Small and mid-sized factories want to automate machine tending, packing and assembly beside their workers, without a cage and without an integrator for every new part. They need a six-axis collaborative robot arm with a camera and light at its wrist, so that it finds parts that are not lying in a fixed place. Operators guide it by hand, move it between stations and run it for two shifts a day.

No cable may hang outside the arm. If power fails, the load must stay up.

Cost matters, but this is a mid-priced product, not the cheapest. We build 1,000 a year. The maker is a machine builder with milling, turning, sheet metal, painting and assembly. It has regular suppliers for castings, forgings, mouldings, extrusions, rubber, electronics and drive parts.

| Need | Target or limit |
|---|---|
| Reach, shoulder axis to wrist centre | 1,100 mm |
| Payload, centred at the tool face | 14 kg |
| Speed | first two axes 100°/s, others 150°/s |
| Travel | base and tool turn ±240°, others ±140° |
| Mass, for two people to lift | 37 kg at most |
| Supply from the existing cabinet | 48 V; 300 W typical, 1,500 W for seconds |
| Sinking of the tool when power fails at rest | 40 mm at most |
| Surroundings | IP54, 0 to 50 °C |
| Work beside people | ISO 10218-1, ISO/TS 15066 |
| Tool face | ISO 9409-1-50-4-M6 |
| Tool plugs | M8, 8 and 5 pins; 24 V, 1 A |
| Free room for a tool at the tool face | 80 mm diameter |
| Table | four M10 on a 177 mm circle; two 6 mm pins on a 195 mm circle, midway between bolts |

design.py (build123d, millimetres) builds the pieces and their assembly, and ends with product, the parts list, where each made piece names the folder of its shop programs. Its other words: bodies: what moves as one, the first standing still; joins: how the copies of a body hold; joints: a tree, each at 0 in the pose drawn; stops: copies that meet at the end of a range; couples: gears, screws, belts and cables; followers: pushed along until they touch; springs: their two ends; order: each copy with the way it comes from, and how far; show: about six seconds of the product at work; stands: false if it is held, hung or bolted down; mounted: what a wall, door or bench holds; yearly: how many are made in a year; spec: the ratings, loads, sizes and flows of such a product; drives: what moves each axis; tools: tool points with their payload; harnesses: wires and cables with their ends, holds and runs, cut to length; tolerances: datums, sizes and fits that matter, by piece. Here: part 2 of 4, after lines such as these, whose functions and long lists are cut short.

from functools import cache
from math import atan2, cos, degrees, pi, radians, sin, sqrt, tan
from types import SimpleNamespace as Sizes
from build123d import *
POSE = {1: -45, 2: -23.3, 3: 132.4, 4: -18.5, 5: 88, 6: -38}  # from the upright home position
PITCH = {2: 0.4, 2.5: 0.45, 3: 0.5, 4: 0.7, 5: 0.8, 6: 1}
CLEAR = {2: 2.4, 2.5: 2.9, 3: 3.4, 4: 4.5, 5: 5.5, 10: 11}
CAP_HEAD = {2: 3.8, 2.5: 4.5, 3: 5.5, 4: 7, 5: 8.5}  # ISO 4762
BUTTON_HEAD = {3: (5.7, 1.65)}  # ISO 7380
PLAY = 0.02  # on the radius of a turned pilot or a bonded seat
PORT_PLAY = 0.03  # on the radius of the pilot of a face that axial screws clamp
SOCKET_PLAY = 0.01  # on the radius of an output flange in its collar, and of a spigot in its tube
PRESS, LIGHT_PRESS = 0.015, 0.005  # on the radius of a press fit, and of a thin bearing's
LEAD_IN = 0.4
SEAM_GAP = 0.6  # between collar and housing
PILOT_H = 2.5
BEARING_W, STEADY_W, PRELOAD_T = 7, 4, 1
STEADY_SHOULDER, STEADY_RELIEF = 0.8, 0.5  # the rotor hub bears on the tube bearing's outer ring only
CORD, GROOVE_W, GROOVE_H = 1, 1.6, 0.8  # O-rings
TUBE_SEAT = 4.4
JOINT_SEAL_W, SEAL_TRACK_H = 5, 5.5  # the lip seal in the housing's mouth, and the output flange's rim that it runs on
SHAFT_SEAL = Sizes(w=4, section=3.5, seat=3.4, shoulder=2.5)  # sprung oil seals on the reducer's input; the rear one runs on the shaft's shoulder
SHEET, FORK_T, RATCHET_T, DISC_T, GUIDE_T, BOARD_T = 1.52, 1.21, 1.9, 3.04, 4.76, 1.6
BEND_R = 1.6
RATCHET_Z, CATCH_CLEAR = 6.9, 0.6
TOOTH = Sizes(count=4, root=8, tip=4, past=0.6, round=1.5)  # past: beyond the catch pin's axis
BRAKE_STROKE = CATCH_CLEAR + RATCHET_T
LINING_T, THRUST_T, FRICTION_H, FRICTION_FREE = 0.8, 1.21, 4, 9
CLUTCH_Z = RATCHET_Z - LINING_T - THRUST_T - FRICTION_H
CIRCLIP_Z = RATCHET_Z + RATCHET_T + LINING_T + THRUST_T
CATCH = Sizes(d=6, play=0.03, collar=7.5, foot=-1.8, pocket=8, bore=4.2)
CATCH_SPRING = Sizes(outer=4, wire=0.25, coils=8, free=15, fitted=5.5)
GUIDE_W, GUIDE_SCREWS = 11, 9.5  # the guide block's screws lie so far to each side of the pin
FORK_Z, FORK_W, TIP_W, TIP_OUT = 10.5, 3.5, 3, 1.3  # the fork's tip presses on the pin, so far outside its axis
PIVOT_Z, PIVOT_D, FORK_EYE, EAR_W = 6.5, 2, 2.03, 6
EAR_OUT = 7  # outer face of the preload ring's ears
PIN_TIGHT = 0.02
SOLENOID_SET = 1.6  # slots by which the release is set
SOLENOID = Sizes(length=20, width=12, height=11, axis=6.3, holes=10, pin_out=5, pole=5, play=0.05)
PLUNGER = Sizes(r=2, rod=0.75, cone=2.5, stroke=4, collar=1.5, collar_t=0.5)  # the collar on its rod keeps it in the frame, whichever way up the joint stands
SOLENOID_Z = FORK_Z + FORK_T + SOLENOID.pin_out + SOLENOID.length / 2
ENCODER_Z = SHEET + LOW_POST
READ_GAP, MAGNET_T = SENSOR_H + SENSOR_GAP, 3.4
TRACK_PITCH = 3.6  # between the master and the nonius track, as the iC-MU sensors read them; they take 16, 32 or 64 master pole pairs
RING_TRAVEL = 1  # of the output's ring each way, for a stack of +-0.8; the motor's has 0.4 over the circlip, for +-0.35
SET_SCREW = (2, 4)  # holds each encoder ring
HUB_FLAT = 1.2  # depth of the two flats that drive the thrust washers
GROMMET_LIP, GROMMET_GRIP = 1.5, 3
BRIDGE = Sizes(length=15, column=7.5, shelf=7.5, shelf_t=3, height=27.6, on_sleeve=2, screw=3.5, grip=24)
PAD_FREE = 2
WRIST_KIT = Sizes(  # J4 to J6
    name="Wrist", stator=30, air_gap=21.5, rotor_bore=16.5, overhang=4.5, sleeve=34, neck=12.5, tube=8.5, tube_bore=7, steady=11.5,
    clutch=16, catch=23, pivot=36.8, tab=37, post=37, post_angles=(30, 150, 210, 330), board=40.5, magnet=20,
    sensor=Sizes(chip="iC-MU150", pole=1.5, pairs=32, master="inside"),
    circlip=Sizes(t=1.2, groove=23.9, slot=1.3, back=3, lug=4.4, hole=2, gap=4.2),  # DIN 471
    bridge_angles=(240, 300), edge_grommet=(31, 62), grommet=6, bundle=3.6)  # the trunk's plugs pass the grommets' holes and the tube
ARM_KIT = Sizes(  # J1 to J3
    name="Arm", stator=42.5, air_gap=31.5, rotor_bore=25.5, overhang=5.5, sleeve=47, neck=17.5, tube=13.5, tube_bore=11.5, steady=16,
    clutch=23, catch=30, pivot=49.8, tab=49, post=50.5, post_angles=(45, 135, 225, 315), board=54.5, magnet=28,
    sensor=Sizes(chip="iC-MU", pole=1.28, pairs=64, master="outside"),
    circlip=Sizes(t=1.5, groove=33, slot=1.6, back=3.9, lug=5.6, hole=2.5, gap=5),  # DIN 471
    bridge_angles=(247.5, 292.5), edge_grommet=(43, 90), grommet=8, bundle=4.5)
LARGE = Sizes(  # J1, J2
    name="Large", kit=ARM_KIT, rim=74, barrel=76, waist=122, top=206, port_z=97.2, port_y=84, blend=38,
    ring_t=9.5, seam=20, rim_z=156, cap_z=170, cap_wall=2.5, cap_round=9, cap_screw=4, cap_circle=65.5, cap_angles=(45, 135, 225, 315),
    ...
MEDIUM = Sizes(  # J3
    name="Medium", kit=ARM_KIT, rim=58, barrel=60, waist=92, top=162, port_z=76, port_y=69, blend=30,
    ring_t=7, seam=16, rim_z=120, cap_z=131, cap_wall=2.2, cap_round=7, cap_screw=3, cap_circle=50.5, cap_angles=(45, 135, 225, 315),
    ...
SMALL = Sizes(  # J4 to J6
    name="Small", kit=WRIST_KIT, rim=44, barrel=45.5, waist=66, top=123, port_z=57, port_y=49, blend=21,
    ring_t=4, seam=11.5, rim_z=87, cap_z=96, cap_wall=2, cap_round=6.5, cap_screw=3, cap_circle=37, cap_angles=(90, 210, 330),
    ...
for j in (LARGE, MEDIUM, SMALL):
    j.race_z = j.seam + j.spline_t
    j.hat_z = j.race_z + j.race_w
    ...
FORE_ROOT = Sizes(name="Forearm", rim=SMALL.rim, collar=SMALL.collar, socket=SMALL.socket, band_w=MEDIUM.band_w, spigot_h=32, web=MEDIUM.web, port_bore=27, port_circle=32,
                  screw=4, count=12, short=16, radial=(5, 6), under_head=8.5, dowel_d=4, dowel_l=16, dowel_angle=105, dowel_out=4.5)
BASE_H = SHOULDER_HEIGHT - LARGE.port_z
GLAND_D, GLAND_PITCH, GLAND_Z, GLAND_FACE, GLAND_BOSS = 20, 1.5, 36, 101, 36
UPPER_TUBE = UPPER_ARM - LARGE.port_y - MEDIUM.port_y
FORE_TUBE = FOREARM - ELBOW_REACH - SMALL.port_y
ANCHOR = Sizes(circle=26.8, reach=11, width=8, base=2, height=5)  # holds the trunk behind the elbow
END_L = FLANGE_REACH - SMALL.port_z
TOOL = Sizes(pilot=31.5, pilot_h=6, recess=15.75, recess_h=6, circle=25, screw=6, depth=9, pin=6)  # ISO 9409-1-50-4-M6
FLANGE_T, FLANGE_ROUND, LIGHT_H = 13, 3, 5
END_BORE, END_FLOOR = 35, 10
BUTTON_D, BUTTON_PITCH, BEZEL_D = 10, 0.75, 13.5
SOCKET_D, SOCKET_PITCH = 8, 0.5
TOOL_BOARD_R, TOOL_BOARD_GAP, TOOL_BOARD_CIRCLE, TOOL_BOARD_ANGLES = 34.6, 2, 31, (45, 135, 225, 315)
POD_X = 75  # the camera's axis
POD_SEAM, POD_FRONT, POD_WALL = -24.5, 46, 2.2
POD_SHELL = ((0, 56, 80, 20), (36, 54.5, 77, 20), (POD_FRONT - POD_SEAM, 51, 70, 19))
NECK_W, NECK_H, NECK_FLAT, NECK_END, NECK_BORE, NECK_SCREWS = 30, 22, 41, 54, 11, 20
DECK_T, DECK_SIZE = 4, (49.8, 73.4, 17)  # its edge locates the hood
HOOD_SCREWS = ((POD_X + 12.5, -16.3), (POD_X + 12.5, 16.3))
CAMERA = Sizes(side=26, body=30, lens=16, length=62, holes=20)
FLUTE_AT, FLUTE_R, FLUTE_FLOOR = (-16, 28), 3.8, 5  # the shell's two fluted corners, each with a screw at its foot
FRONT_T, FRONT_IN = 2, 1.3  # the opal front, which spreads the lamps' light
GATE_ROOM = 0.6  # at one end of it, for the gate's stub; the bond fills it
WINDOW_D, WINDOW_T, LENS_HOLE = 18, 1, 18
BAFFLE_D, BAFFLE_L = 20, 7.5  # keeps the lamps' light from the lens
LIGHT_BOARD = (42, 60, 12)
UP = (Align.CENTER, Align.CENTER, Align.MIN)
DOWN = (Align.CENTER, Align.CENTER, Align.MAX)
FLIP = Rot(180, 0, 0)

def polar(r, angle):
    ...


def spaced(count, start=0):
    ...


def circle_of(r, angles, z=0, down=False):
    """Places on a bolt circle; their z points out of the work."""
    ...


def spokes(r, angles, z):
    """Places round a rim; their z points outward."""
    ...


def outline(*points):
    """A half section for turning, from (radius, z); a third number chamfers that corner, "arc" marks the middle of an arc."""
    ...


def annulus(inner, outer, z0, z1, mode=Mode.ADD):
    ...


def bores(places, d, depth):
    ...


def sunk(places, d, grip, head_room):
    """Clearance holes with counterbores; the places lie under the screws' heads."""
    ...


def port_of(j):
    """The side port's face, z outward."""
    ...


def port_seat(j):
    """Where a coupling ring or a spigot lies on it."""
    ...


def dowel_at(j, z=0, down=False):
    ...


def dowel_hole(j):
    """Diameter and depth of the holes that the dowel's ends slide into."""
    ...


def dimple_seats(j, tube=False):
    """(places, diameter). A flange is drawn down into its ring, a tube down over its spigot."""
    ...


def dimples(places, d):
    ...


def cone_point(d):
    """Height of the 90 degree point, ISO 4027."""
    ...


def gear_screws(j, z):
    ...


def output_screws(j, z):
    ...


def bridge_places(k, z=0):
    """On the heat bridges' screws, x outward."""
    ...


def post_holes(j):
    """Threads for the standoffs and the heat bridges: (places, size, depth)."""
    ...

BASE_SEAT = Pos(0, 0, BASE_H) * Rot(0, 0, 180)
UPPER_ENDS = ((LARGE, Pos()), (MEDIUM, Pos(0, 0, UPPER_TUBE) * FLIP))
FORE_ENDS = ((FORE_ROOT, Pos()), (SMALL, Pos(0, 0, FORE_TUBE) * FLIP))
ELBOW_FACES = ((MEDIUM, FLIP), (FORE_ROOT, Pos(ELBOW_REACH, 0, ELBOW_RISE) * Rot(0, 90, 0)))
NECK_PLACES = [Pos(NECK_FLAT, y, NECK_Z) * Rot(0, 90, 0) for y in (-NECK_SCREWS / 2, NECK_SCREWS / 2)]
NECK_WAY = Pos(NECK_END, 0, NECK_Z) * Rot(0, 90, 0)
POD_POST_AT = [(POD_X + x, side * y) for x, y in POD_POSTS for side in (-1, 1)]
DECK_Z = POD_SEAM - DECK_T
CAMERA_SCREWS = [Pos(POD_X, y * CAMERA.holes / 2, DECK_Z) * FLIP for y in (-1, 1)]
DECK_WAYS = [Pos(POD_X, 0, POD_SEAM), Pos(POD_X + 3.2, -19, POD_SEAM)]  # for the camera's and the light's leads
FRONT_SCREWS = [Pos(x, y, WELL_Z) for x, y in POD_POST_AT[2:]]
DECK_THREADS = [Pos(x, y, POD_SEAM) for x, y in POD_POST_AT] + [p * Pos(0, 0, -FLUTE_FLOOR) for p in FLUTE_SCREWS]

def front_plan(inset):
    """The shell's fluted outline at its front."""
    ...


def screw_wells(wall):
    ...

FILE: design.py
def make_pod_front():
    with BuildPart() as front:
        extrude(front_plan(FRONT_IN + 0.15), -FRONT_T)
        split(bisect_by=Plane.ZX.offset(FRONT_IN + GATE_ROOM - POD_SHELL[-1][2] / 2))
        add(screw_wells(2))
        add(screw_wells(0), mode=Mode.SUBTRACT)
        bores(FRONT_SCREWS, CLEAR[3], 2)
        bores([Pos(POD_X, 0, POD_FRONT)], BAFFLE_D + 0.2, FRONT_T)
    return front.part


def lens_baffle_section():
    r, bore, seat = BAFFLE_D / 2, CAMERA.lens / 2 + 0.4, WINDOW_D / 2 + 0.1
    return outline((bore, -BAFFLE_L), (r + 0.8, -BAFFLE_L), (r + 0.8, -FRONT_T), (r, -FRONT_T), (r, 0, 0.2), (seat, 0), (seat, -WINDOW_T - 0.3), (bore, -WINDOW_T - 0.3))


def make_lens_baffle():
    with BuildPart() as baffle:
        revolve(lens_baffle_section(), Axis.Z)
    return baffle.part


def bracket_plan():
    with BuildSketch() as plan:
        with Locations((POD_X, 0)):
            RectangleRounded(*DECK_SIZE)
        Rectangle(2 * (NECK_END + 1.5), 2 * DECK_SIZE[1], mode=Mode.SUBTRACT)
        with Locations((NECK_FLAT, 0)):
            Rectangle(POD_X - NECK_FLAT, NECK_W, align=(Align.MIN, Align.CENTER))
        fillet([v for v in plan.vertices() if abs(v.X - NECK_END - 1.5) < 0.1], 4.2)
    return plan.sketch


def make_pod_bracket():
    """Its neck is bolted to the end module on flange sealant"""
    with BuildPart() as bracket:
        extrude(Pos(0, 0, POD_SEAM) * bracket_plan(), -NECK_H)
        with Locations((NECK_END, 0, DECK_Z)):  # leaves the deck
            Box(POD_X, 2 * DECK_SIZE[1], NECK_H, align=(Align.MIN, Align.CENTER, Align.MAX), mode=Mode.SUBTRACT)
        bores([NECK_WAY], NECK_BORE, NECK_END - NECK_FLAT)
        bores([p * FLIP for p in NECK_PLACES], CLEAR[4], NECK_END - NECK_FLAT)
        bores(DECK_THREADS, 3, DECK_T)
        bores([Pos(x, y, POD_SEAM) for x, y in HOOD_SCREWS] + CAMERA_SCREWS, CLEAR[3], DECK_T)
        bores(DECK_WAYS, NECK_BORE, DECK_T)
    return bracket.part


# ================================================================ the drive in each module
def seal_radii(j):
    """O-rings under the circular spline and over the flexspline's brim."""
    return j.teeth + 2, j.race + 1.5


def lip_seals(j):
    """Shaft radius, outer radius, width and dust lip of the joint's three lip seals."""
    s = SHAFT_SEAL
    return {"joint seal": (j.seal_track, j.gear_r, JOINT_SEAL_W, True), "front shaft seal": (j.shaft, j.shaft + s.section, s.w, False),
            "rear shaft seal": (j.shaft + s.shoulder, j.bearing, s.w, False)}


def output_flange_section(j):
    bore, spring, pocket = j.kit.tube - 0.5, j.seam - BEARING_W - PRELOAD_T, j.shaft + SHAFT_SEAL.section
    step, top = j.seam - SEAM_GAP, j.seam + SEAL_TRACK_H
    return outline((bore, j.hub_z, LEAD_IN), (j.bearing + 3, j.hub_z, 0.6), (j.bearing + 3, j.ring_t), (j.socket - SOCKET_PLAY, j.ring_t, 0.6), (j.socket - SOCKET_PLAY, step, 0.3),
                   (j.seal_track, step), (j.seal_track, top - 1), (j.seal_track - 0.5, top), (j.spline + PLAY, top, LEAD_IN), (j.spline + PLAY, j.seam), (j.bearing, j.seam, LEAD_IN),
                   (j.bearing, spring), (pocket, spring, 0.3), (pocket, j.front_seal_z), (bore, j.front_seal_z, 0.2))


def make_output_flange(j):
    seal = seal_radii(j)[0]
    with BuildPart() as flange:
        revolve(output_flange_section(j), Axis.Z)
        annulus(seal - GROOVE_W / 2, seal + GROOVE_W / 2, j.seam - GROOVE_H, j.seam, Mode.SUBTRACT)
        sunk(output_screws(j, j.out_head_z), j.screw, j.seam - j.out_head_z, j.screw + 0.3)
        bores(dowel_at(j, j.ring_t, down=True), *dowel_hole(j))
        dimples(*dimple_seats(j))
    return flange.part


def adapter_plate_section(j):
    """Its hub holds the rear bearing and, toward the gear, the shaft seal; it stays clear of the flexspline."""
    shoulder, seat, hub = j.rear_bearing_z + BEARING_W, j.bearing + PLAY / 2, min(j.bearing + 2, j.teeth - 1.3)
    return outline((seat, j.rear_seal_z, LEAD_IN), (hub, j.rear_seal_z, 0.3), (hub, j.adapter_z), (j.gear_r - PLAY, j.adapter_z, 0.3),
                   (j.gear_r - PLAY, j.seat, 0.6), (j.bearing - 2, j.seat, 0.3), (j.bearing - 2, shoulder), (seat, shoulder))


def make_adapter_plate(j):
    seal = seal_radii(j)[1]
    with BuildPart() as plate:
        revolve(adapter_plate_section(j), Axis.Z)
        annulus(seal - GROOVE_W / 2, seal + GROOVE_W / 2, j.adapter_z, j.adapter_z + GROOVE_H, Mode.SUBTRACT)
        bores(gear_screws(j, j.adapter_z), CLEAR[j.screw], j.adapter_t)
    return plate.part


OUTPUT_MAGNET_Z = ENCODER_Z + BOARD_T + READ_GAP
HUB_TOP = ENCODER_Z - READ_GAP


def cable_tube_section(j):
    """Only the journal has the bearing's size; the way to it is relieved."""
    k, step, low, high = j.kit, j.ledge + OUTPUT_MAGNET_Z - RING_TRAVEL, j.steady_z - 1, j.steady_z + STEADY_W + 1
    foot, journal, top = k.tube - 0.5 + 2 * PRESS, k.tube - LIGHT_PRESS, step + MAGNET_T + 2 * RING_TRAVEL
    return outline((k.tube_bore, j.hub_z, 0.3), (foot, j.hub_z, 0.3), (foot, j.hub_z + TUBE_SEAT), (k.tube + 0.5, j.hub_z + TUBE_SEAT), (k.tube + 0.5, low),
                   (journal, low), (journal, high), (k.tube - 0.1, high + 0.5), (k.tube - 0.1, step),
                   (k.tube - 0.5 - LIGHT_PRESS, step), (k.tube - 0.5 - LIGHT_PRESS, top, 0.3), (k.tube_bore, top, 0.3))


def make_cable_tube(j):
    with BuildPart() as tube:
        revolve(cable_tube_section(j), Axis.Z)
    return tube.part


def rotor_hub_section(j):
    k, foot, shoulder, top = j.kit, j.rear_bearing_z + BEARING_W, j.steady_z + STEADY_W, j.ledge + HUB_TOP
    return outline((j.shaft - PRESS, foot, LEAD_IN), (j.shaft + 2, foot, 0.3), (j.shaft + 2, j.stack_z - 2), (k.rotor_bore + 1.5, j.stack_z - 2, 0.3), (k.rotor_bore + 1.5, j.stack_z),
                   (k.rotor_bore - PLAY, j.stack_z), (k.rotor_bore - PLAY, j.stack_top + 0.5), (k.clutch, j.stack_top + 1), (k.clutch, j.ledge + CLUTCH_Z),
                   (k.neck - PLAY, j.ledge + CLUTCH_Z), (k.neck - PLAY, top, LEAD_IN), (k.tube + 1, top, 0.3), (k.tube + 1, shoulder + STEADY_RELIEF),
                   (k.steady - STEADY_SHOULDER, shoulder + STEADY_RELIEF), (k.steady - STEADY_SHOULDER, shoulder),
                   (k.steady - LIGHT_PRESS, shoulder), (k.steady - LIGHT_PRESS, j.steady_z, 0.3), (j.shaft - PRESS, j.steady_z))


FLAT_Z = CLUTCH_Z + 2


def make_rotor_hub(j):
    k, clip_top = j.kit, j.ledge + CIRCLIP_Z + j.kit.circlip.t
    with BuildPart() as hub:
        revolve(rotor_hub_section(j), Axis.Z)
        annulus(k.circlip.groove / 2, k.neck, clip_top - k.circlip.slot, clip_top, Mode.SUBTRACT)
        with Locations(*[(0, side * (k.neck - HUB_FLAT + 2), j.ledge + FLAT_Z) for side in (-1, 1)]):
            Box(2 * k.neck, 4, HUB_TOP, align=UP, mode=Mode.SUBTRACT)
    return hub.part


def magnet_rings(k):
    """Bore and height over the ledge of the motor's and the output's encoder ring, and the radius on which the set screw bears."""
    return {"motor": (k.neck, HUB_TOP - MAGNET_T, k.neck - HUB_FLAT), "output": (k.tube - 0.5, OUTPUT_MAGNET_Z, k.tube - 0.5 - LIGHT_PRESS)}


def set_screw_place(r):
    return spokes(r, [270], MAGNET_T / 2)[0]


def make_encoder_ring(k, which):
    bore = magnet_rings(k)[which][0]
    with BuildPart() as ring:
        add(make_ring(bore, k.magnet, MAGNET_T))
        bores([set_screw_place(k.magnet)], SET_SCREW[0], k.magnet - bore + 1)
    return ring.part


def roller_z(j):
    return (j.gear_head_z + j.hat_z) / 2


def make_outer_race(j):
    """Outer ring of the reducer's crossed roller bearing."""
    z, roller = roller_z(j), j.race_w / 6
    with BuildPart() as race:
        revolve(outline((j.race, j.gear_head_z), (j.gear_r - PLAY, j.gear_head_z, LEAD_IN), (j.gear_r - PLAY, j.hat_z), (j.race, j.hat_z),
                        (j.race, z + roller), (j.race + roller, z), (j.race, z - roller)), Axis.Z)
        bores(gear_screws(j, j.gear_head_z), CLEAR[j.screw], j.race_w)
    return race.part


def make_inner_race(j):
    z, roller, r = roller_z(j), j.race_w / 6, j.race - 0.05
    with BuildPart() as race:
        revolve(outline((j.teeth + 1, j.race_z), (r, j.race_z, LEAD_IN), (r, z - roller), (r + roller, z), (r, z + roller), (r, j.hat_z - 1), (j.teeth + 1, j.hat_z - 1, 2)), Axis.Z)
        bores(output_screws(j, j.race_z), j.screw, 8)
    return race.part


def make_circular_spline(j):
    with BuildPart() as spline:
        revolve(outline((j.teeth, j.seam), (j.spline, j.seam, 0.6), (j.spline, j.race_z), (j.teeth, j.race_z)), Axis.Z)
        bores(output_screws(j, j.seam), CLEAR[j.screw], j.spline_t)
    return spline.part


def make_flexspline(j):
    with BuildPart() as hat:
        revolve(outline((j.teeth - 0.6, j.seam + 0.5), (j.teeth - 0.1, j.seam + 0.5), (j.teeth - 0.1, j.hat_z, 0.7), (j.gear_r - PLAY, j.hat_z), (j.gear_r - PLAY, j.adapter_z),
                        (j.race - 1, j.adapter_z), (j.race - 1, j.hat_z + 0.5), (j.teeth - 0.6, j.hat_z + 0.5, 1)), Axis.Z)
        bores(gear_screws(j, j.hat_z), CLEAR[j.screw], j.hat_t)
    return hat.part


def make_wave_generator(j):
    cam, nose, shoulder = j.teeth - 0.7, j.front_seal_z + 1, j.shaft + SHAFT_SEAL.shoulder
    with BuildPart() as shaft:
        revolve(outline((j.shaft_bore, nose), (j.shaft, nose, 0.8), (j.shaft, j.seam), (j.shaft + 1.5, j.seam), (j.shaft + 1.5, j.seam + 1),
                        (cam, j.seam + 1, LEAD_IN), (cam, j.race_z, LEAD_IN), (shoulder, j.race_z), (shoulder, j.rear_bearing_z, 1), (j.shaft, j.rear_bearing_z),
                        (j.shaft, j.stack_top - 3, LEAD_IN), (j.shaft_bore, j.stack_top - 3)), Axis.Z)
    return shaft.part


def make_ring(inner, outer, height):
    """Plain bought rings: rotors, linings, wave springs, spacers."""
    with BuildPart() as ring:
        revolve(outline((inner, 0, min(0.3, height / 8)), (outer, 0, min(0.3, height / 8)), (outer, height), (inner, height)), Axis.Z)
    return ring.part


def make_bearing_inner(bore, outer, w):
    t = 0.3 * (outer - bore)
    with BuildPart() as ring:
        revolve(outline((bore, 0, 0.3), (bore + t, 0), (bore + t, w), (bore, w, 0.3)), Axis.Z)
        with Locations((0, 0, w / 2)):
            Torus((bore + outer) / 2, t + 0.1)
    return ring.part


def make_bearing_outer(bore, outer, w):
    t = 0.3 * (outer - bore)
    with BuildPart() as ring:
        revolve(outline((outer - t, 0), (outer, 0, 0.3), (outer, w, 0.3), (outer - t, w)), Axis.Z)
        for z in (0.3, w - 0.8):  # gap seals
            annulus(bore + t + 0.05, outer - t, z, z + 0.5)
        with Locations((0, 0, w / 2)):
            Torus((bore + outer) / 2, t + 0.15, mode=Mode.SUBTRACT)
    return ring.part


def make_lip_seal(shaft, outer, w, dust):
    case, heel, back = outer - 1, shaft + 0.2 * w, shaft + 0.4 * w
    wiper = [(heel, 0.2 * w), (shaft, 0.1 * w), (shaft, 0.04 * w)] if dust else []
    with BuildPart() as seal:
        revolve(outline((heel, 0), (outer, 0, 0.3), (outer, w, 0.3), (case, w), (case, 0.28 * w), (back, 0.28 * w), (back, 0.95 * w), (heel, 0.95 * w),
                        (shaft, 0.72 * w), (heel, 0.28 * w), *wiper), Axis.Z)
    return seal.part


def make_o_ring(r):
    with BuildPart() as ring:
        Torus(r, CORD / 2)
    return ring.part


def make_stator(j):
    with BuildPart() as stack:
        revolve(outline((j.kit.air_gap, 0), (j.kit.stator - PLAY, 0), (j.kit.stator - PLAY, j.stack, LEAD_IN), (j.kit.air_gap, j.stack)), Axis.Z)
        with PolarLocations(j.kit.air_gap, 18):  # slot openings
            Box(3, 1.5, j.stack, align=UP, mode=Mode.SUBTRACT)
    return stack.part


def make_end_winding(k):
    with BuildPart() as winding:
        revolve(outline((k.air_gap + 0.5, 0), (k.stator - 2.5, 0), (k.stator - 2.5, k.overhang, 1), (k.air_gap + 0.5, k.overhang, 1)), Axis.Z)
    return winding.part


# ================================================================ the brake
def fold(at, toward, thickness, width, length, up=1):
    """A right-angle bend and its leg. at: the middle of the sheet's edge, on the bend's outside; length: to the leg's end."""
    outer = BEND_R + thickness
    with BuildSketch(Plane(at, x_dir=toward, z_dir=Vector(toward).cross(Vector(0, 0, up)))) as section:
        with Locations((0, outer)):
            Circle(outer)
            Circle(BEND_R, mode=Mode.SUBTRACT)
        Rectangle(outer, outer, align=Align.MIN, mode=Mode.INTERSECT)
        with Locations((BEND_R, outer)):
            Rectangle(thickness, length - outer, align=Align.MIN)
    extrude(section.sketch, width / 2, both=True)


def catch_place(k, z=0):
    return Pos(-k.catch, 0, z)


def guide_screws(k, z=0, down=False):
    return circle_of(k.catch, [180 + side * degrees(GUIDE_SCREWS / k.catch) for side in (-1, 1)], z, down)


def preload_ring_plan(k):
    with BuildSketch() as plan:
        Circle(k.sleeve - 1)
        with Locations(*[p * Pos(-BRIDGE.screw - 0.4, 0) for p in bridge_places(k)]):  # flats, which clock the heat bridges
            Rectangle(BRIDGE.column, 2 * BRIDGE.length, align=(Align.MIN, Align.CENTER), mode=Mode.SUBTRACT)
        for a in k.post_angles:
            with Locations(polar(k.post - 4, a)):
                SlotCenterToCenter(8, 7.4, rotation=a)
        Rectangle(k.tab - BEND_R, SOLENOID.width, align=(Align.MAX, Align.CENTER))
        Rectangle(k.pivot + EAR_W / 2, 2 * (EAR_OUT - BEND_R - SHEET), align=(Align.MIN, Align.CENTER))
        Circle(k.clutch + 1, mode=Mode.SUBTRACT)
        with Locations(catch_place(k)):
            Circle(CATCH.pocket / 2, mode=Mode.SUBTRACT)
        with Locations(*circle_of(k.post, k.post_angles), *guide_screws(k)):
            Circle(CLEAR[3] / 2, mode=Mode.SUBTRACT)
    return plan.sketch


def preload_ring_folds(k):
    """(at, toward, width, length): the solenoid's tab and the two ears."""
    ear = EAR_OUT - BEND_R - SHEET
    return [((BEND_R - k.tab, 0), (-1, 0), SOLENOID.width, SOLENOID_Z + SOLENOID.holes / 2 + 3.5), *[((k.pivot, s * ear), (0, s), EAR_W, PIVOT_Z + 3) for s in (-1, 1)]]


def solenoid_screws(k):
    return [Pos(-k.tab - SHEET, 0, SOLENOID_Z + s * SOLENOID.holes / 2) * Rot(0, -90, 0) for s in (-1, 1)]


def pivot_place(k):
    return Pos(k.pivot, EAR_OUT, PIVOT_Z) * Rot(-90, 0, 0)


def make_preload_ring(k):
    with BuildPart() as ring:
        extrude(preload_ring_plan(k), SHEET)
        for at, toward, width, length in preload_ring_folds(k):
            fold((*at, 0), toward, SHEET, width, length)
        with BuildSketch(*[Plane(p) for p in solenoid_screws(k)]):
            SlotCenterToCenter(SOLENOID_SET, CLEAR[2])
        extrude(amount=-SHEET, mode=Mode.SUBTRACT)
        bores([pivot_place(k)], PIVOT_D - PIN_TIGHT, 2 * EAR_OUT)
    return ring.part


FORK_EAR = EAR_OUT - SHEET - 0.3 - BEND_R - FORK_T


def brake_fork_plan(k):
    root = k.catch + TIP_OUT + FORK_T + BEND_R
    with BuildSketch() as plan:
        Circle(root + 0.5 + FORK_W)
        Rectangle(k.tab - SOLENOID.axis + 3, 8, align=(Align.MAX, Align.CENTER))
        Rectangle(k.pivot + EAR_W / 2, 2 * FORK_EAR, align=(Align.MIN, Align.CENTER))
        Circle(root + 0.5, mode=Mode.SUBTRACT)
        with Locations((-root, 0)):
            Rectangle(2, TIP_W, align=(Align.MAX, Align.CENTER))
    return plan.sketch


def brake_fork_folds(k):
    """Two ears, and the tip that bears on the catch pin."""
    top = FORK_Z + FORK_T
    return [*[((k.pivot, s * FORK_EAR), (0, s), EAR_W, top - PIVOT_Z + 3) for s in (-1, 1)],
            ((-k.catch - TIP_OUT - FORK_T - BEND_R, 0), (1, 0), TIP_W, top - RATCHET_Z + CATCH_CLEAR)]


def make_brake_fork(k):
    with BuildPart() as fork:
        extrude(Pos(0, 0, FORK_Z) * brake_fork_plan(k), FORK_T)
        for at, toward, width, length in brake_fork_folds(k):
            fold((*at, FORK_Z + FORK_T), toward, FORK_T, width, length, up=-1)
        bores([pivot_place(k)], FORK_EYE, 2 * EAR_OUT)
    return fork.part


GUIDE_HEAD = (6.72, 1.86)  # ISO 10642 M3


def make_brake_disc(k):
    """It lies in the housing's recess, backs the guide block and seats the catch pin's spring."""
    with BuildPart() as disc:
        annulus(k.clutch + 1, k.stator + 0.5, -DISC_T, 0)
        bores([catch_place(k)], CATCH.pocket, -CATCH.foot)
        with Locations(*guide_screws(k, -DISC_T, down=True)):
            CounterSinkHole(CLEAR[3] / 2, GUIDE_HEAD[0] / 2, counter_sink_angle=90)
    return disc.part


def make_guide_block(k):
    reach = degrees((GUIDE_SCREWS - 1) / k.catch)
    with BuildPart() as block:
        with BuildSketch():
            with BuildLine(mode=Mode.PRIVATE):
                middle = CenterArc((0, 0), k.catch, 180 - reach, 2 * reach)
            SlotArc(middle, GUIDE_W)
        extrude(amount=GUIDE_T)
        bores([catch_place(k, GUIDE_T)], CATCH.d, GUIDE_T)
        bores(guide_screws(k, GUIDE_T), 3, GUIDE_T)
    return block.part


def catch_pin_section(stock=0.0):
    """As it stands released; its collar stops under the guide block."""
    r, collar, top, seat = (CATCH.d - CATCH.play) / 2 + stock, SHEET - BRAKE_STROKE, RATCHET_Z - CATCH_CLEAR, CATCH.foot + CATCH_SPRING.fitted
    return outline((0, seat), (CATCH.bore / 2, seat), (CATCH.bore / 2, CATCH.foot), (CATCH.collar / 2, CATCH.foot), (CATCH.collar / 2, collar), (r, collar), (r, top, 0.15 + stock), (0, top))


def make_catch_pin():
    with BuildPart() as pin:
        revolve(catch_pin_section(), Axis.Z)
    return pin.part


def make_ratchet(k):
    root, tip = k.clutch - 1, k.catch + TOOTH.past
    with BuildPart() as ratchet:
        with BuildSketch() as plan:
            Circle(k.clutch)
            with PolarLocations(0, TOOTH.count, start_angle=45):
                Polygon((root, -TOOTH.root / 2), (tip, -TOOTH.tip / 2), (tip, TOOTH.tip / 2), (root, TOOTH.root / 2), align=None)
            fillet([v for v in plan.vertices() if abs(v.Y) > 1 and Vector(v).length < k.clutch + 0.1], TOOTH.round)
            Circle(k.neck + 0.1, mode=Mode.SUBTRACT)
        extrude(amount=RATCHET_T)
    return ratchet.part


def make_thrust_washer(k):
    with BuildPart() as washer:
        Cylinder(k.clutch, THRUST_T, align=UP)
        with BuildSketch():
            Circle(k.neck + 0.1)
            Rectangle(3 * k.neck, 2 * (k.neck - HUB_FLAT + 0.1), mode=Mode.INTERSECT)
        extrude(amount=THRUST_T, mode=Mode.SUBTRACT)
    return washer.part


def make_circlip(k):
    c = k.circlip
    inner, across = c.groove / 2, c.gap / 2 + c.hole
    with BuildPart() as clip:
        with BuildSketch() as flat:
            with Locations((0, 0.2 * c.back)):
                Circle(inner + 0.8 * c.back)
            with Locations((-across, -0.6 * inner), (across, -0.6 * inner)):
                Rectangle(2 * c.hole, inner + c.lug, align=(Align.CENTER, Align.MAX))
            Circle(inner + c.lug, mode=Mode.INTERSECT)
            Circle(inner, mode=Mode.SUBTRACT)
            Rectangle(c.gap, inner + 2 * c.lug, align=(Align.CENTER, Align.MAX), mode=Mode.SUBTRACT)
            fillet(flat.vertices(), 0.15 * c.back)
            with Locations(*[(side * across, -sqrt((inner + c.lug - c.hole) ** 2 - across ** 2)) for side in (-1, 1)]):
                Circle(c.hole / 2, mode=Mode.SUBTRACT)
        extrude(amount=c.t)
    return clip.part


def make_brake_spring():
    s = CATCH_SPRING
    with BuildPart() as spring:
        annulus(s.outer / 2 - s.wire, s.outer / 2, 0, s.fitted)
    return spring.part


def make_solenoid():
    """The frame with its coil; z along the plunger, the base toward -x."""
    s, p = SOLENOID, PLUNGER
    seat = s.pole - s.length / 2
    with BuildPart() as frame:
        with Locations((-s.axis, 0, 0)):
            Box(s.height, s.width, s.length, align=(Align.MIN, Align.CENTER, Align.CENTER))
        with Locations((1 - s.axis, 0, 0)):
            Box(s.height - 2, s.width, s.length - 2, align=(Align.MIN, Align.CENTER, Align.CENTER), mode=Mode.SUBTRACT)
        Cylinder(4.4, s.length - 2)
        Hole(p.rod + s.play)
        revolve(outline((0, seat), (p.rod, seat), (p.r, seat + p.cone), (p.r + s.play, seat + p.cone), (p.r + s.play, s.length / 2), (0, s.length / 2)), Axis.Z, mode=Mode.SUBTRACT)
        bores([Pos(-s.axis, 0, z * s.holes / 2) * Rot(0, -90, 0) for z in (-1, 1)], 2, 1)
    return frame.part


def make_plunger():
    s, p = SOLENOID, PLUNGER
    tip, stop, seat, top = -s.length / 2 - s.pin_out, -s.length / 2 - p.stroke, s.pole - s.length / 2, s.length / 2 + 2
    with BuildPart() as plunger:
        revolve(outline((0, tip), (p.rod, tip, 0.4), (p.rod, seat), (p.r, seat + p.cone), (p.r, top, 0.3), (0, top)), Axis.Z)
        annulus(0, p.collar, stop - p.collar_t, stop)
    return plunger.part


# ================================================================ boards
def board_holes(k):
    """(place, diameter) of the posts' holes."""
    return [(p, 3.2) for p in circle_of(k.post, k.post_angles)]


def make_board(plan, holes):
    with BuildPart() as board:
        extrude(plan, BOARD_T)
        for place, d in holes:
            bores([place * FLIP], d, BOARD_T)
    return board.part


def sensor_place(k):
    """Radius and turn of a sensor: midway between the ring's tracks, with its pin 1 end over the master track."""
    master = k.sensor.pairs * k.sensor.pole / pi
    return (master - TRACK_PITCH / 2, 0) if k.sensor.master == "outside" else (master + TRACK_PITCH / 2, 180)


def encoder_board_plan(k):
    with BuildSketch() as plan:
        Circle(k.magnet + 4)
        for a in k.post_angles:
            with Locations(polar(k.post / 2, a)):
                SlotCenterToCenter(k.post, 7.4, rotation=a)
        Rectangle(k.board - 1, 17, align=(Align.MIN, Align.CENTER))  # tongue for the socket
        offset(amount=1)  # rounds the inside corners
        offset(amount=-1)
        Circle(k.tube + 1.5, mode=Mode.SUBTRACT)
    return plan.sketch


def make_encoder_board(k):
    return make_board(encoder_board_plan(k), board_holes(k))

def drive_board_plan(k):
    notches = [(180, k.tab - SOLENOID.height - 1, SOLENOID.width + 2), (270, k.sleeve, 10), (0, k.board - 7, 12)]  # solenoid, motor leads, encoder lead
    if k is WRIST_KIT:
        notches.append((90, k.post - 4.5, 9))  # the housing's lug
    with BuildSketch() as plan:
        Circle(k.board)
        for angle, start, width in notches:
            with Locations(polar(start + 15, angle)):
                RectangleRounded(30, width, 1.2, rotation=angle, mode=Mode.SUBTRACT)
        with Locations((0, 0), polar(*k.edge_grommet)):
            Circle(k.grommet, mode=Mode.SUBTRACT)
    return plan.sketch


def make_drive_board(k):
    return make_board(drive_board_plan(k), board_holes(k))


def heat_bridge_section():
    """An extruded angle: the column on the housing's rib, and a shelf that reaches in under the board's power stage."""
    b = BRIDGE
    with BuildSketch(Plane.XZ) as section:
        with Locations((-b.screw, b.height)):
            Rectangle(b.column, b.height, align=(Align.MIN, Align.MAX))
            Rectangle(b.shelf, b.shelf_t, align=Align.MAX)
        corners = section.vertices().sort_by_distance((-b.screw, b.height - b.shelf_t))
        fillet(corners[1:], 0.4)
        fillet(section.vertices().sort_by_distance(corners[0])[0], 2)
    return section.sketch


def make_heat_bridge():
    with BuildPart() as bridge:
        extrude(heat_bridge_section(), BRIDGE.length / 2, both=True)
        sunk([Pos(0, 0, BRIDGE.grip)], 3, BRIDGE.grip, BRIDGE.height - BRIDGE.grip)
    return bridge.part


def gap_pad_plan():
    with BuildSketch() as plan:
        with Locations((BRIDGE.column - BRIDGE.screw, 0)):
            Rectangle(BRIDGE.column + BRIDGE.shelf, BRIDGE.length, align=(Align.MAX, Align.CENTER))
    return plan.sketch


def make_gap_pad():
    with BuildPart() as pad:
        extrude(gap_pad_plan(), PAD_FREE)
    return pad.part


TOOL_BOARD_HOLES = [(p, 2.7) for p in circle_of(TOOL_BOARD_CIRCLE, TOOL_BOARD_ANGLES)]
LIGHT_BOARD_HOLES = [(Pos(x - POD_X, y), 3.2) for x, y in POD_POST_AT]


def tool_board_plan():
    with BuildSketch() as plan:
        Circle(TOOL_BOARD_R)
        Circle(WRIST_KIT.grommet, mode=Mode.SUBTRACT)
    return plan.sketch


def make_tool_board():
    return make_board(tool_board_plan(), TOOL_BOARD_HOLES)


def light_board_plan():
    with BuildSketch() as plan:
        RectangleRounded(*LIGHT_BOARD)
        with Locations(*[(FLUTE_AT[0] + FLUTE_R + POD_WALL + 2.8 - 10, side * (FLUTE_AT[1] + 2)) for side in (-1, 1)]):  # clear of the flutes
            RectangleRounded(20, 26, 3, mode=Mode.SUBTRACT)
        Circle(LENS_HOLE / 2, mode=Mode.SUBTRACT)
    return plan.sketch


def make_light_board():
    return make_board(light_board_plan(), LIGHT_BOARD_HOLES)


# ================================================================ other bought parts
KEY = {2: 1.5, 2.5: 2, 3: 2.5, 4: 3, 5: 4}


def make_screw(d, length, button=False):
    head, height = BUTTON_HEAD[d] if button else (CAP_HEAD[d], d)
    crown = [(head / 2, 0.3), (head * 0.38, height * 0.7, "arc"), (head / 4, height)] if button else [(head / 2, height, d / 12)]
    with BuildPart() as screw:
        revolve(outline((0, -length), (d / 2, -length, d / 9), (d / 2, 0), (head / 2, 0), *crown, (0, height)), Axis.Z)
        with BuildSketch(Plane.XY.offset(height)):
            RegularPolygon((KEY[d] - 0.5 * button) / 2, 6, major_radius=False)
        extrude(amount=-0.55 * height, mode=Mode.SUBTRACT)
    return screw.part


def make_flat_screw(d, length, head, height):
    """Countersunk; its origin is on top of the head."""
    with BuildPart() as screw:
        revolve(outline((0, -length), (d / 2, -length, d / 9), (d / 2, -height), (head / 2, 0), (0, 0)), Axis.Z)
        with BuildSketch():
            RegularPolygon((d + 1) / 4, 6, major_radius=False)
        extrude(amount=-0.7 * height, mode=Mode.SUBTRACT)
    return screw.part


def make_set_screw(d, length):
    with BuildPart() as screw:
        revolve(outline((0, -length), (d / 2, -length, d / 8), (d / 2, 0), (0, 0)), Axis.Z)
        with BuildSketch():
            RegularPolygon(0.45, 6, major_radius=False)
        extrude(amount=-1.2, mode=Mode.SUBTRACT)
    return screw.part


def make_cone_screw(d, length):
    """ISO 4027; its origin is on its top face."""
    with BuildPart() as screw:
        revolve(outline((0, -length), (d / 2, -length, cone_point(d)), (d / 2, 0, d / 12), (0, 0)), Axis.Z)
        with BuildSketch():
            RegularPolygon(d / 4, 6, major_radius=False)
        extrude(amount=-0.35 * length, mode=Mode.SUBTRACT)
    return screw.part


def make_tapping_screw():
    with BuildPart() as screw:
        revolve(outline((0, -13), (1.45, -13, 0.8), (1.45, 0), (2.8, 0), (2.8, 2.2, 0.8), (0, 2.2)), Axis.Z)
        with Locations(Pos(0, 0, 2.2), Pos(0, 0, 2.2) * Rot(0, 0, 90)):
            Box(3, 0.7, 1.4, align=DOWN, mode=Mode.SUBTRACT)
    return screw.part


def make_dowel(d, length):
    with BuildPart() as dowel:
        revolve(outline((0, 0), (d / 2, 0, 0.25), (d / 2, length, 0.25), (0, length)), Axis.Z)
    return dowel.part


STUD_L, POST_THREAD = 6, 7


def make_standoff(d, length):
    with BuildPart() as standoff:
        with BuildSketch():
            RegularPolygon(CAP_HEAD[d] / 2, 6, major_radius=False)
        extrude(amount=length)
        Cylinder(d / 2, STUD_L, align=DOWN)
        bores([Pos(0, 0, length)], d, POST_THREAD)
    return standoff.part


def make_grommet(k):
    r, lip, t, bundle = k.grommet, GROMMET_LIP, BOARD_T, k.bundle
    with BuildPart() as grommet:
        revolve(outline((bundle / 2, -lip, 0.4), (r + lip, -lip, 0.5), (r + lip, 0), (r, 0), (r, t), (r + lip, t), (r + lip, t + lip, 0.5), (bundle / 2, t + lip, 0.4)), Axis.Z)
    return grommet.part


def make_sleeved_grommet(j):
    """It grips the trunk only at the tip of its sleeve, which lengthens the stretch that takes the joint's twist"""
    r, lip, t, grip, top = j.kit.grommet, GROMMET_LIP, BOARD_T, j.kit.bundle / 2, BOARD_T + j.spout
    with BuildPart() as grommet:
        revolve(outline((r - 2.5, -lip, 0.4), (r + lip, -lip, 0.5), (r + lip, 0), (r, 0), (r, t), (r + lip, t), (r + lip, t + lip, 0.5), (r, t + lip),
                        (grip + 3, top, 0.5), (grip, top, 0.4), (grip, top - GROMMET_GRIP), (grip + 1.2, top - GROMMET_GRIP - 1)), Axis.Z)
    return grommet.part


def make_tie_anchor():
    a = ANCHOR
    with BuildPart() as anchor:
        with BuildSketch():
            Circle(a.width / 2)
            Rectangle(a.reach, a.width, align=(Align.MIN, Align.CENTER))
            Circle(CLEAR[3] / 2, mode=Mode.SUBTRACT)
        extrude(amount=a.base)
        with Locations((a.reach - 2.5, 0, a.height / 2)):
            Box(5, a.width, a.height)
            Box(1.6, a.width, 3, mode=Mode.SUBTRACT)
    return anchor.part


CABLE_D, GLAND_THREAD, GLAND_L = 11, 10, 27


def make_gland():
    with BuildPart() as gland:
        revolve(outline((7, -GLAND_THREAD), (GLAND_D / 2, -GLAND_THREAD, 0.8), (GLAND_D / 2, 8), (11.5, 8), (11.5, GLAND_L - 6), (10.3, GLAND_L - 2, "arc"),
                        (7.5, GLAND_L), (CABLE_D / 2, GLAND_L), (CABLE_D / 2, GLAND_L - 12), (7, GLAND_L - 14)), Axis.Z)
        for z, height in ((0, 5), (8, 11)):
            with BuildSketch(Plane.XY.offset(z)):
                RegularPolygon(12, 6, major_radius=False)
                Circle(9, mode=Mode.SUBTRACT)
            extrude(amount=height)
    return gland.part


BUTTON_L, SOCKET_L = 10, 11


def make_button():
    with BuildPart() as button:
        revolve(outline((0, -BUTTON_L), (BUTTON_D / 2, -BUTTON_L, 0.6), (BUTTON_D / 2, 0), (BEZEL_D / 2, 0), (BEZEL_D / 2, 1.5, 0.8), (4.4, 1.5), (4.4, 0.5), (3.9, 0.5), (3.9, 1.9, 0.4), (0, 1.9)), Axis.Z)
    return button.part


def make_button_nut():
    with BuildPart() as nut:
        with BuildSketch():
            RegularPolygon(6, 6, major_radius=False)
            Circle(BUTTON_D / 2, mode=Mode.SUBTRACT)
        extrude(amount=-2)
    return nut.part


def make_socket(pins):
    """M8 panel socket, IEC 61076-2-104."""
    with BuildPart() as socket:
        Cylinder(SOCKET_D / 2, SOCKET_L, align=DOWN)
        with BuildSketch():
            RegularPolygon(5.5, 6, major_radius=False)
        extrude(amount=1.5)
        bores([Pos(0, 0, 1.5)], 6.5, 5)
        bores(circle_of(2, spaced(pins), -3.5), 0.7, 3)
    return socket.part


def make_socket_cap():
    with BuildPart() as cap:
        with BuildSketch(Plane.XY.offset(1.5)):
            RegularPolygon(5.5, 6, major_radius=False)
        extrude(amount=2)
        chamfer(cap.faces().sort_by(Axis.Z)[-1].edges(), 0.4)
        revolve(outline((0, -3), (3.25, -3, 0.4), (3.25, 1.5), (0, 1.5)), Axis.Z)
        with Locations((0, 0, 3.5)):
            Box(9, 0.9, 0.8, align=DOWN, mode=Mode.SUBTRACT)
    return cap.part


def make_camera():
    c = CAMERA
    with BuildPart() as camera:
        Box(c.side, c.side, c.body, align=UP)
        fillet(camera.edges().filter_by(Axis.Z), 2)
        revolve(outline((0, c.body), (c.side / 2 - 1, c.body), (c.side / 2 - 1, c.length - 12, 1), (c.lens / 2, c.length - 12), (c.lens / 2, c.length + 3), (c.lens / 2 - 1.5, c.length + 3), (4, c.length), (0, c.length)), Axis.Z)
        bores([Pos(0, y * c.holes / 2) * FLIP for y in (-1, 1)], 3, 6)
    return camera.part


def make_window():
    with BuildPart() as window:
        Cylinder(WINDOW_D / 2, WINDOW_T, align=UP)
    return window.part


# ================================================================ where everything stands
def turn(angle):
    return Rot(0, 0, angle)


# HOUSING[n] and OUTPUT[n] are the frames of joint n's two sides. J1 and J2 stand on their outputs; the others carry them.
SIZE = {1: LARGE, 2: LARGE, 3: MEDIUM, 4: SMALL, 5: SMALL, 6: SMALL}
HOUSING, OUTPUT = {}, {}
BASE = turn(180 - POSE[1])
OUTPUT[1] = BASE * BASE_SEAT
HOUSING[1] = OUTPUT[1] * turn(POSE[1])
OUTPUT[2] = HOUSING[1] * port_of(LARGE) * turn(180)
HOUSING[2] = OUTPUT[2] * turn(-POSE[2])
UPPER = HOUSING[2] * port_of(LARGE)
HOUSING[3] = UPPER * UPPER_ENDS[1][1] * turn(180) * port_of(MEDIUM).inverse()
OUTPUT[3] = HOUSING[3] * turn(-POSE[3] - 90)
ELBOW = OUTPUT[3] * FLIP
FORE = ELBOW * ELBOW_FACES[1][1]
HOUSING[4] = FORE * FORE_ENDS[1][1] * turn(-90) * port_of(SMALL).inverse()
OUTPUT[4] = HOUSING[4] * turn(POSE[4])
HOUSING[5] = OUTPUT[4] * turn(180) * port_of(SMALL).inverse()
OUTPUT[5] = HOUSING[5] * turn(-POSE[5])
HOUSING[6] = OUTPUT[5] * turn(180) * port_of(SMALL).inverse()
OUTPUT[6] = HOUSING[6] * turn(-POSE[6] - 90)
END = OUTPUT[6] * FLIP * Pos(0, 0, END_L)

LINKS = ["base", "shoulder", "upper arm", "forearm", "wrist 1", "wrist 2", "end module"]
STATOR_LINK = {n: LINKS[n if n <= 2 else n - 1] for n in SIZE}
OUTPUT_LINK = {n: LINKS[n - 1 if n <= 2 else n] for n in SIZE}
SENSE = {1: 1, 2: -1, 3: -1, 4: 1, 5: -1, 6: -1}  # of each axis, along its module's z


def point(frame, *at):
    return [round(v, 3) for v in (frame * Pos(*at)).position]


def way(frame, *along):
    return [round(v, 6) for v in (frame * Pos(*along)).position - frame.position]


def lift(z):
    return Pos(0, 0, z)


# ================================================================ list of pieces
GREY, SILVER, BRIGHT = "#6b6967 paint", "#b4b5b7 paint", "aluminium"
A356, A6061, STEEL = "aluminium A356", "aluminium 6061-T6", "stainless steel 304"
pieces = {}


def made(name, material, finish, **words):
    pieces[name] = {"folder": name.lower().replace(" ", "_"), "material": material, "finish": finish, **words}


def bought(name, what, material=None, finish=None, **words):
    pieces[name] = {"bought": what, **{key: v for key, v in (("material", material), ("finish", finish)) if v}, **words}
    return name


def thread(d, place, length, male=False, pitch=None):
    return {"male": male, "d": d, "pitch": pitch or PITCH[d], "from": point(place, 0, 0, 0), "to": point(place, 0, 0, -length)}


def screw(d, length, locked=False):
    return bought(f"Screw M{d}x{length}" + " with thread lock" * locked, f"ISO4762 M{d}x{length}", finish="blackened steel")


def button_screw(length, locked=False):
    return bought(f"Button screw M3x{length}" + " with thread lock" * locked, f"ISO7380 M3x{length}", finish="zinc steel")


def radial_screw(j):
    d, length = j.radial
    return bought(f"Cone-point set screw M{d}x{length} with thread lock", f"set screw with cone point ISO 4027 M{d} x {length}, 45H", "alloy steel", "blackened steel",
                  threads=[thread(d, Pos(), length - cone_point(d), male=True)])


def standoff(d, length):
    return bought(f"Standoff M{d}x{length}", f"male-female hexagon standoff M{d} x {length} + {STUD_L}, brass", "brass", "nickel",
                  threads=[thread(d, Pos(), STUD_L, male=True), thread(d, lift(length), POST_THREAD)])


for j in (LARGE, MEDIUM, SMALL):
    made(f"{j.name} housing", A356, GREY)
    made(f"{j.name} cap", "PC-ABS", GREY)
    made(f"{j.name} trim ring", "PC-ABS", "#d0d1d3 paint")
    made(f"{j.name} gasket", "foam", "black rubber")
    made(f"{j.name} band", "rubber NBR", "#353537 rubber")
    for name in ("coupling ring", "tube spigot", "output flange", "adapter plate", "cable tube"):
        made(f"{j.name} {name}", A6061, BRIGHT)
    made(f"{j.name} rotor hub", "steel C45", "blackened steel")
    gear = f"strain wave reducer, high-torque hollow hat unit {j.gear}, {j.ratio} to 1, with crossed roller bearing"
    bought(f"{j.name} outer race", gear, "bearing steel", "grey steel", grams=round(0.32 * j.gear_grams))
    bought(f"{j.name} inner race", gear, "bearing steel", "bright steel", grams=round(0.27 * j.gear_grams), threads=[thread(j.screw, p, 8) for p in output_screws(j, j.race_z)])
    bought(f"{j.name} circular spline", gear, "ductile iron", "grey steel", grams=round(0.13 * j.gear_grams))
    bought(f"{j.name} flexspline", gear, "alloy steel", "bright steel", grams=round(0.07 * j.gear_grams))
    bought(f"{j.name} wave generator", gear, "alloy steel", "bright steel", grams=round(0.21 * j.gear_grams))
    motor = f"frameless torque motor {2 * j.kit.stator:g} x {j.stack}, bore {2 * j.kit.rotor_bore:g}, {j.motor_torque} N m, 48 V"
    bought(f"{j.name} stator", motor, "laminated silicon steel", "steel", grams=round(0.5 * j.motor_grams))
    bought(f"{j.name} winding", motor, "copper, potted", "copper", grams=round(0.11 * j.motor_grams))
    bought(f"{j.name} rotor", motor, "steel ring with neodymium magnets", "nickel", grams=round(0.28 * j.motor_grams))
    bearing = f"thin section ball bearing {2 * j.shaft:g} x {2 * j.bearing:g} x {BEARING_W}, radial, sealed without contact"
    bought(f"{j.name} bearing inner ring", bearing, "bearing steel", "bright steel", grams=round(0.85 * j.shaft))
    bought(f"{j.name} bearing outer ring", bearing, "bearing steel", "bright steel", grams=round(0.85 * j.shaft))
    bought(f"{j.name} wave washer", f"wave washer for a {2 * j.bearing:g} bearing seat", "spring steel", "steel", flexible=True)
    bought(f"{j.name} friction spring", f"crest-to-crest wave spring for a {2 * j.kit.neck:g} shaft, {2 * j.kit.clutch - 1} outside, {FRICTION_FREE} free, {j.slip_force} N at {FRICTION_H} high",
           "spring steel", "steel", grams=round(j.slip_force / 30))
    bought(f"{j.name} dowel", f"ISO2338 {j.dowel_d}x{j.dowel_l}")
    for name, r in zip(("output", "adapter"), seal_radii(j)):
        bought(f"{j.name} {name} seal", f"ORING {2 * r - CORD:g}x{CORD}", "rubber NBR", "black rubber")
    for name, (shaft, outer, w, dust) in lip_seals(j).items():
        bought(f"{j.name} {name}", f"rotary shaft seal {2 * shaft:g} x {2 * outer:g} x {w}, type {'AS' if dust else 'A'}, nbr", "rubber NBR", "black rubber")
    if j.spout:
        bought(f"{j.name} sleeved grommet", f"split cable grommet with a sleeve {j.spout} long, hole {2 * j.kit.grommet}, bore {j.kit.bundle}", "rubber", "black rubber")
for k in (ARM_KIT, WRIST_KIT):
    for name in ("preload ring", "brake fork", "thrust washer"):
        made(f"{k.name} {name}", STEEL, "stainless steel")
    for name in ("ratchet", "brake disc"):
        made(f"{k.name} {name}", "steel C45", "blackened steel")
    made(f"{k.name} guide block", "alloy steel 42CrMo4", "blackened steel")
    made(f"{k.name} encoder board", "FR4", "green")
    made(f"{k.name} drive board", "FR4", "green")
    bought(f"{k.name} friction lining", f"friction washer for a torque limiter, {2 * k.clutch} x {2 * k.neck:g} x {LINING_T}, dry, friction 0.35", "resin-bonded friction material", "#5a4a38 plastic", grams=1)
    bought(f"{k.name} circlip", f"shaft circlip DIN 471 {2 * k.neck:g} x {k.circlip.t}, groove {k.circlip.groove} x {k.circlip.slot}", "spring steel", "blackened spring steel", flexible=True)
    bought(f"{k.name} grommet", f"split cable grommet, hole {2 * k.grommet}, bore {k.bundle}", "rubber", "black rubber")
    for ring in ("inner", "outer"):
        bought(f"{k.name} tube bearing {ring} ring", f"extra thin ball bearing {2 * k.tube:g} x {2 * k.steady:g} x {STEADY_W}, radial, sealed", "bearing steel", "bright steel", grams=2)
    for which, (bore, _, _) in magnet_rings(k).items():
        tracks = f"{k.sensor.pairs} and {k.sensor.pairs - 1} pole pairs, master track {k.sensor.master} with poles of {k.sensor.pole}"
        bought(f"{k.name} {which} encoder ring", f"magnetic encoder ring on a set-screw hub, absolute nonius, axial, {2 * k.magnet} x {2 * bore:g}, {tracks}", "steel with rubber magnet", "black",
               threads=[thread(SET_SCREW[0], set_screw_place(k.magnet), k.magnet - bore)])
made("Catch pin", "alloy steel 42CrMo4", "bright steel")
made("Brake spring", STEEL, "stainless steel")
made("Heat bridge", "aluminium 6063-T6", BRIGHT)
bought("Gap pad", f"insulating thermal gap pad {BRIDGE.column + BRIDGE.shelf:g} x {BRIDGE.length} x {PAD_FREE}, 5 W/mK, soft, self-adhesive", "silicone", "#8fa0b4 rubber")
made("Forearm tube spigot", A6061, BRIGHT)
made("Forearm band", "rubber NBR", "#353537 rubber")
for name in ("Base gasket", "Light ring gasket", "Neck gasket", "Pod gasket"):
    made(name, "foam", "black rubber")
made("Base", A356, "#9b9c9e paint")
made("Base cover", "aluminium 5052-H32", BRIGHT)
made("Upper arm", A356, GREY)
made("Elbow", A356, SILVER)
made("Forearm", A6061, GREY)
made("End module", A6061, SILVER)
made("Light ring", "PC", "#dfe8f0 plastic")
made("Tool flange", A6061, BRIGHT)
made("Tool board", "FR4", "green")
made("Pod bracket", A6061, BRIGHT)
made("Pod hood", "PC-ABS", SILVER)
made("Pod shell", "PC-ABS", SILVER)
made("Pod front", "PC", "#f2f3f4 plastic")
made("Lens baffle", A6061, "black anodised aluminium")
made("Light board", "FR4", "green")
bought("Guide screw with thread lock", "ISO10642 M3x8", finish="blackened steel")
bought("Set screw with thread lock", "ISO4026 M{}x{}".format(*SET_SCREW), finish="blackened steel")
SOLENOID_NAME = f"pull or push solenoid 6 V, 3 W, frame 20 x 12 x 11, stroke {PLUNGER.stroke}, conical pole, captive plunger, without spring"
bought("Brake solenoid", SOLENOID_NAME, "zinc steel", "zinc steel", grams=10, threads=[thread(2, Pos(-SOLENOID.axis, 0, z * SOLENOID.holes / 2) * Rot(0, -90, 0), 1) for z in (-1, 1)])
bought("Solenoid plunger", SOLENOID_NAME, "nickel-plated steel", "steel", grams=2)
bought("Pivot pin", f"ISO2338 {PIVOT_D}x{2 * EAR_OUT}")
bought("Cable gland", "nylon dome gland for a tapped M20 x 1.5 wall, 11 mm cable, IP68", "nylon", "black plastic", grams=11, threads=[thread(GLAND_D, Pos(), GLAND_THREAD, True, GLAND_PITCH)])
bought("Push button", "sealed push button M10 x 0.75, 24 V 0.1 A, with leads", "stainless steel", "stainless steel", grams=5, threads=[thread(BUTTON_D, Pos(), BUTTON_L, True, BUTTON_PITCH)])
bought("Button nut", "panel nut M10 x 0.75, 12 across flats, 2 thick", "brass", "nickel", threads=[thread(BUTTON_D, Pos(), 2, pitch=BUTTON_PITCH)])
for name, pins in (("Digital socket", 8), ("Analogue socket", 5)):
    bought(name, f"M8 panel socket, {pins} pins, 30 V 1.5 A, with leads", "brass", "nickel", grams=5, threads=[thread(SOCKET_D, Pos(), SOCKET_L, True, SOCKET_PITCH)])
bought("Socket cap", "sealing plug for an M8 socket", "nylon", "black plastic")
bought("Tie anchor", "screw-down cable tie mount 15 x 8 x 5, for M3", "nylon", "white plastic")
bought("Board spacer", "spacer sleeve 5 x 2.7 x 2, nylon", "nylon", "white plastic")
bought("Camera", "colour camera module, 5 megapixels, autofocus from 100 mm, serial video on a screened pair, 24 V 2.5 W", "aluminium", "black paint", grams=75,
       threads=[thread(3, Pos(0, y * CAMERA.holes / 2) * FLIP, 6) for y in (-1, 1)])
bought("Camera window", f"glass window {WINDOW_D} x {WINDOW_T}, coated", "glass", "clear")


def close_fits(face, *seats):
    """Datum face and round seats, as (radius, z) and (radius, z, band); the first seat is the second datum."""
    return {"general": "ISO 2768-mK", "datums": [[*polar(p[0], 10), p[1]] for p in (face, seats[0])], "features": [{"at": [*polar(r, 10), z], "size": band} for r, z, band in seats]}


def close_levels(piece, *faces, within=0.05):
    """Plane faces, as (radius, z), that are held closely to the datum face."""
    tolerances[piece]["features"] += [{"at": [*polar(r, 10), z], "place": within} for r, z in faces]


def pilot_bore(j, face):
    return {"at": point(face, *polar(j.port_bore, 10), -PILOT_H / 2), "size": "H8"}


tolerances = {
    "Tool flange": close_fits((TOOL.recess + 2, 0), (TOOL.recess, -3, "H7"), (TOOL.pilot, -3, "h8"), (END_BORE - PLAY, -FLANGE_T - 0.6, "h7")),
    "End module": close_fits((END_BORE + 0.8, -FLANGE_T), (END_BORE, -FLANGE_T - 1, "H7"), (SMALL.port_bore, 2 - END_L, "H8")),
    "Base": close_fits((LARGE.rim - 3, BASE_H), (LARGE.port_bore, BASE_H - 2, "H8")),
    "Elbow": {"general": "ISO 2768-mK", "features": [pilot_bore(j, face) for j, face in ELBOW_FACES]},
    "Upper arm": close_fits((LARGE.socket + 3, 0), (LARGE.socket, LARGE.spigot_h, "H7"), (MEDIUM.socket, UPPER_TUBE - MEDIUM.spigot_h, "H7")),
    "Forearm": close_fits((FORE_ROOT.socket + 3, 0), (FORE_ROOT.socket, FORE_ROOT.spigot_h, "H7"), (SMALL.socket, FORE_TUBE - SMALL.spigot_h, "H7")),
}
for j in (LARGE, MEDIUM, SMALL, FORE_ROOT):
    tolerances[f"{j.name} tube spigot"] = close_fits((j.port_bore + 1, 0), (j.port_bore - PORT_PLAY, -1, "h7"), (j.socket - SOCKET_PLAY, j.spigot_h - 3, "h6"))
for j in (LARGE, MEDIUM, SMALL):
    k = j.kit
    tolerances[f"{j.name} housing"] = close_fits((j.gear_r - 1, j.seat), (j.gear_r, j.hat_z, "H7"), (k.stator, j.stack_z, "H7"))
    tolerances[f"{j.name} housing"]["features"].append(pilot_bore(j, port_seat(j)))
    tolerances[f"{j.name} adapter plate"] = close_fits((j.gear_r - 1, j.seat), (j.gear_r - PLAY, j.seat - 2, "h7"), (j.bearing, j.rear_bearing_z + 3, "H7"))
    tolerances[f"{j.name} coupling ring"] = close_fits((j.socket - 1, j.ring_t), (j.socket, j.ring_t + 2, "H7"), (j.port_bore - PORT_PLAY, -1, "h7"))
    tolerances[f"{j.name} rotor hub"] = close_fits((j.shaft + 1, j.rear_bearing_z + BEARING_W), (j.shaft - PRESS, j.stack_z, "JS6"), (k.steady, j.steady_z + 2, "JS6"),
                                                   (k.neck - PLAY, j.ledge + HUB_TOP - 2, "h7"))
    tolerances[f"{j.name} output flange"] = close_fits((j.spline - 1, j.seam), (j.spline + PLAY, j.seam + 1, "H7"), (j.bearing, j.seam - 3, "H7"),
                                                       (j.socket - SOCKET_PLAY, j.seam - 1.5, "h6"), (k.tube - 0.5, j.hub_z + 2, "H7"), (j.shaft + SHAFT_SEAL.section, j.front_seal_z + 1, "H8"))
    tolerances[f"{j.name} output flange"]["features"].append({"at": [*polar(j.seal_track, 10), j.seam + 2], "size": "h9", "ra": 0.4})
    tolerances[f"{j.name} cable tube"] = close_fits((k.tube, j.hub_z + TUBE_SEAT), (k.tube - 0.5 + 2 * PRESS, j.hub_z + 2, "h6"), (k.tube - LIGHT_PRESS, j.steady_z + 2, "h6"),
                                                    (k.tube - 0.5 - LIGHT_PRESS, j.ledge + OUTPUT_MAGNET_Z + 2, "h6"))
    # The lengths that set the seam's running gap and the encoder rings' travel, and the posts that centre the encoder board
    close_levels(f"{j.name} housing", (j.rim - 1, j.seam), (k.sleeve - 1, j.ledge))
    close_levels(f"{j.name} adapter plate", (j.gear_r - 1, j.adapter_z), (j.bearing - 1, j.rear_bearing_z + BEARING_W))
    close_levels(f"{j.name} output flange", (j.bearing + 3.5, j.ring_t), (k.tube + 1, j.front_seal_z))
    close_levels(f"{j.name} coupling ring", (j.socket + 2, j.seam - SEAM_GAP), (j.rim - 1, j.ring_t))
    close_levels(f"{j.name} rotor hub", (k.neck - 0.3, j.ledge + CIRCLIP_Z + k.circlip.t))
    close_levels(f"{j.name} cable tube", (k.tube - 0.3, j.ledge + OUTPUT_MAGNET_Z - RING_TRAVEL), within=0.1)
    tolerances[f"{j.name} housing"]["features"] += [{"at": point(p, 0, 0, -2), "position": 0.15} for p in post_holes(j)[0][0]]

# ================================================================ copies, in the order of assembly
places, bodies = {}, {link: [] for link in LINKS}
joins, joints, couples, drives, followers, stops, springs = [], [], [], [], [], [], []
inside = {}  # by joint: the copies that the wiring names


def many(piece, body, frame, spots):
    """Registers a copy of the piece at each spot, and gives their names."""
    had = len(places.setdefault(piece, []))
    places[piece] += [frame * spot for spot in spots]
    names = [f"{piece}-{had + k + 1}" for k in range(len(spots))]
    bodies.setdefault(body, []).extend(names)
    return names


def one(piece, body, place):
    return many(piece, body, place, [Pos()])[0]


def put(what, frame, side=1, travel=60):
    return {"put": [what] if isinstance(what, str) else list(what), "from": way(frame, 0, 0, side), "travel": travel}


def group(name, *steps):
    return {"group": name, "steps": list(steps)}


def first(*copies):
    return {"put": list(copies)}


def each(piece, body, frame, spots, travel=25):
    """Steps for copies that each come in along their own axis."""
    return [put(name, frame * spot, 1, travel) for name, spot in zip(many(piece, body, frame, spots), spots)]


def hinge(name, on, moves, frame, sense=1, kind="hinge", **words):
    joints.append({"name": name, "type": kind, "on": on, "moves": moves, "at": point(frame, 0, 0, 0), "axis": way(frame, 0, 0, sense), **words})
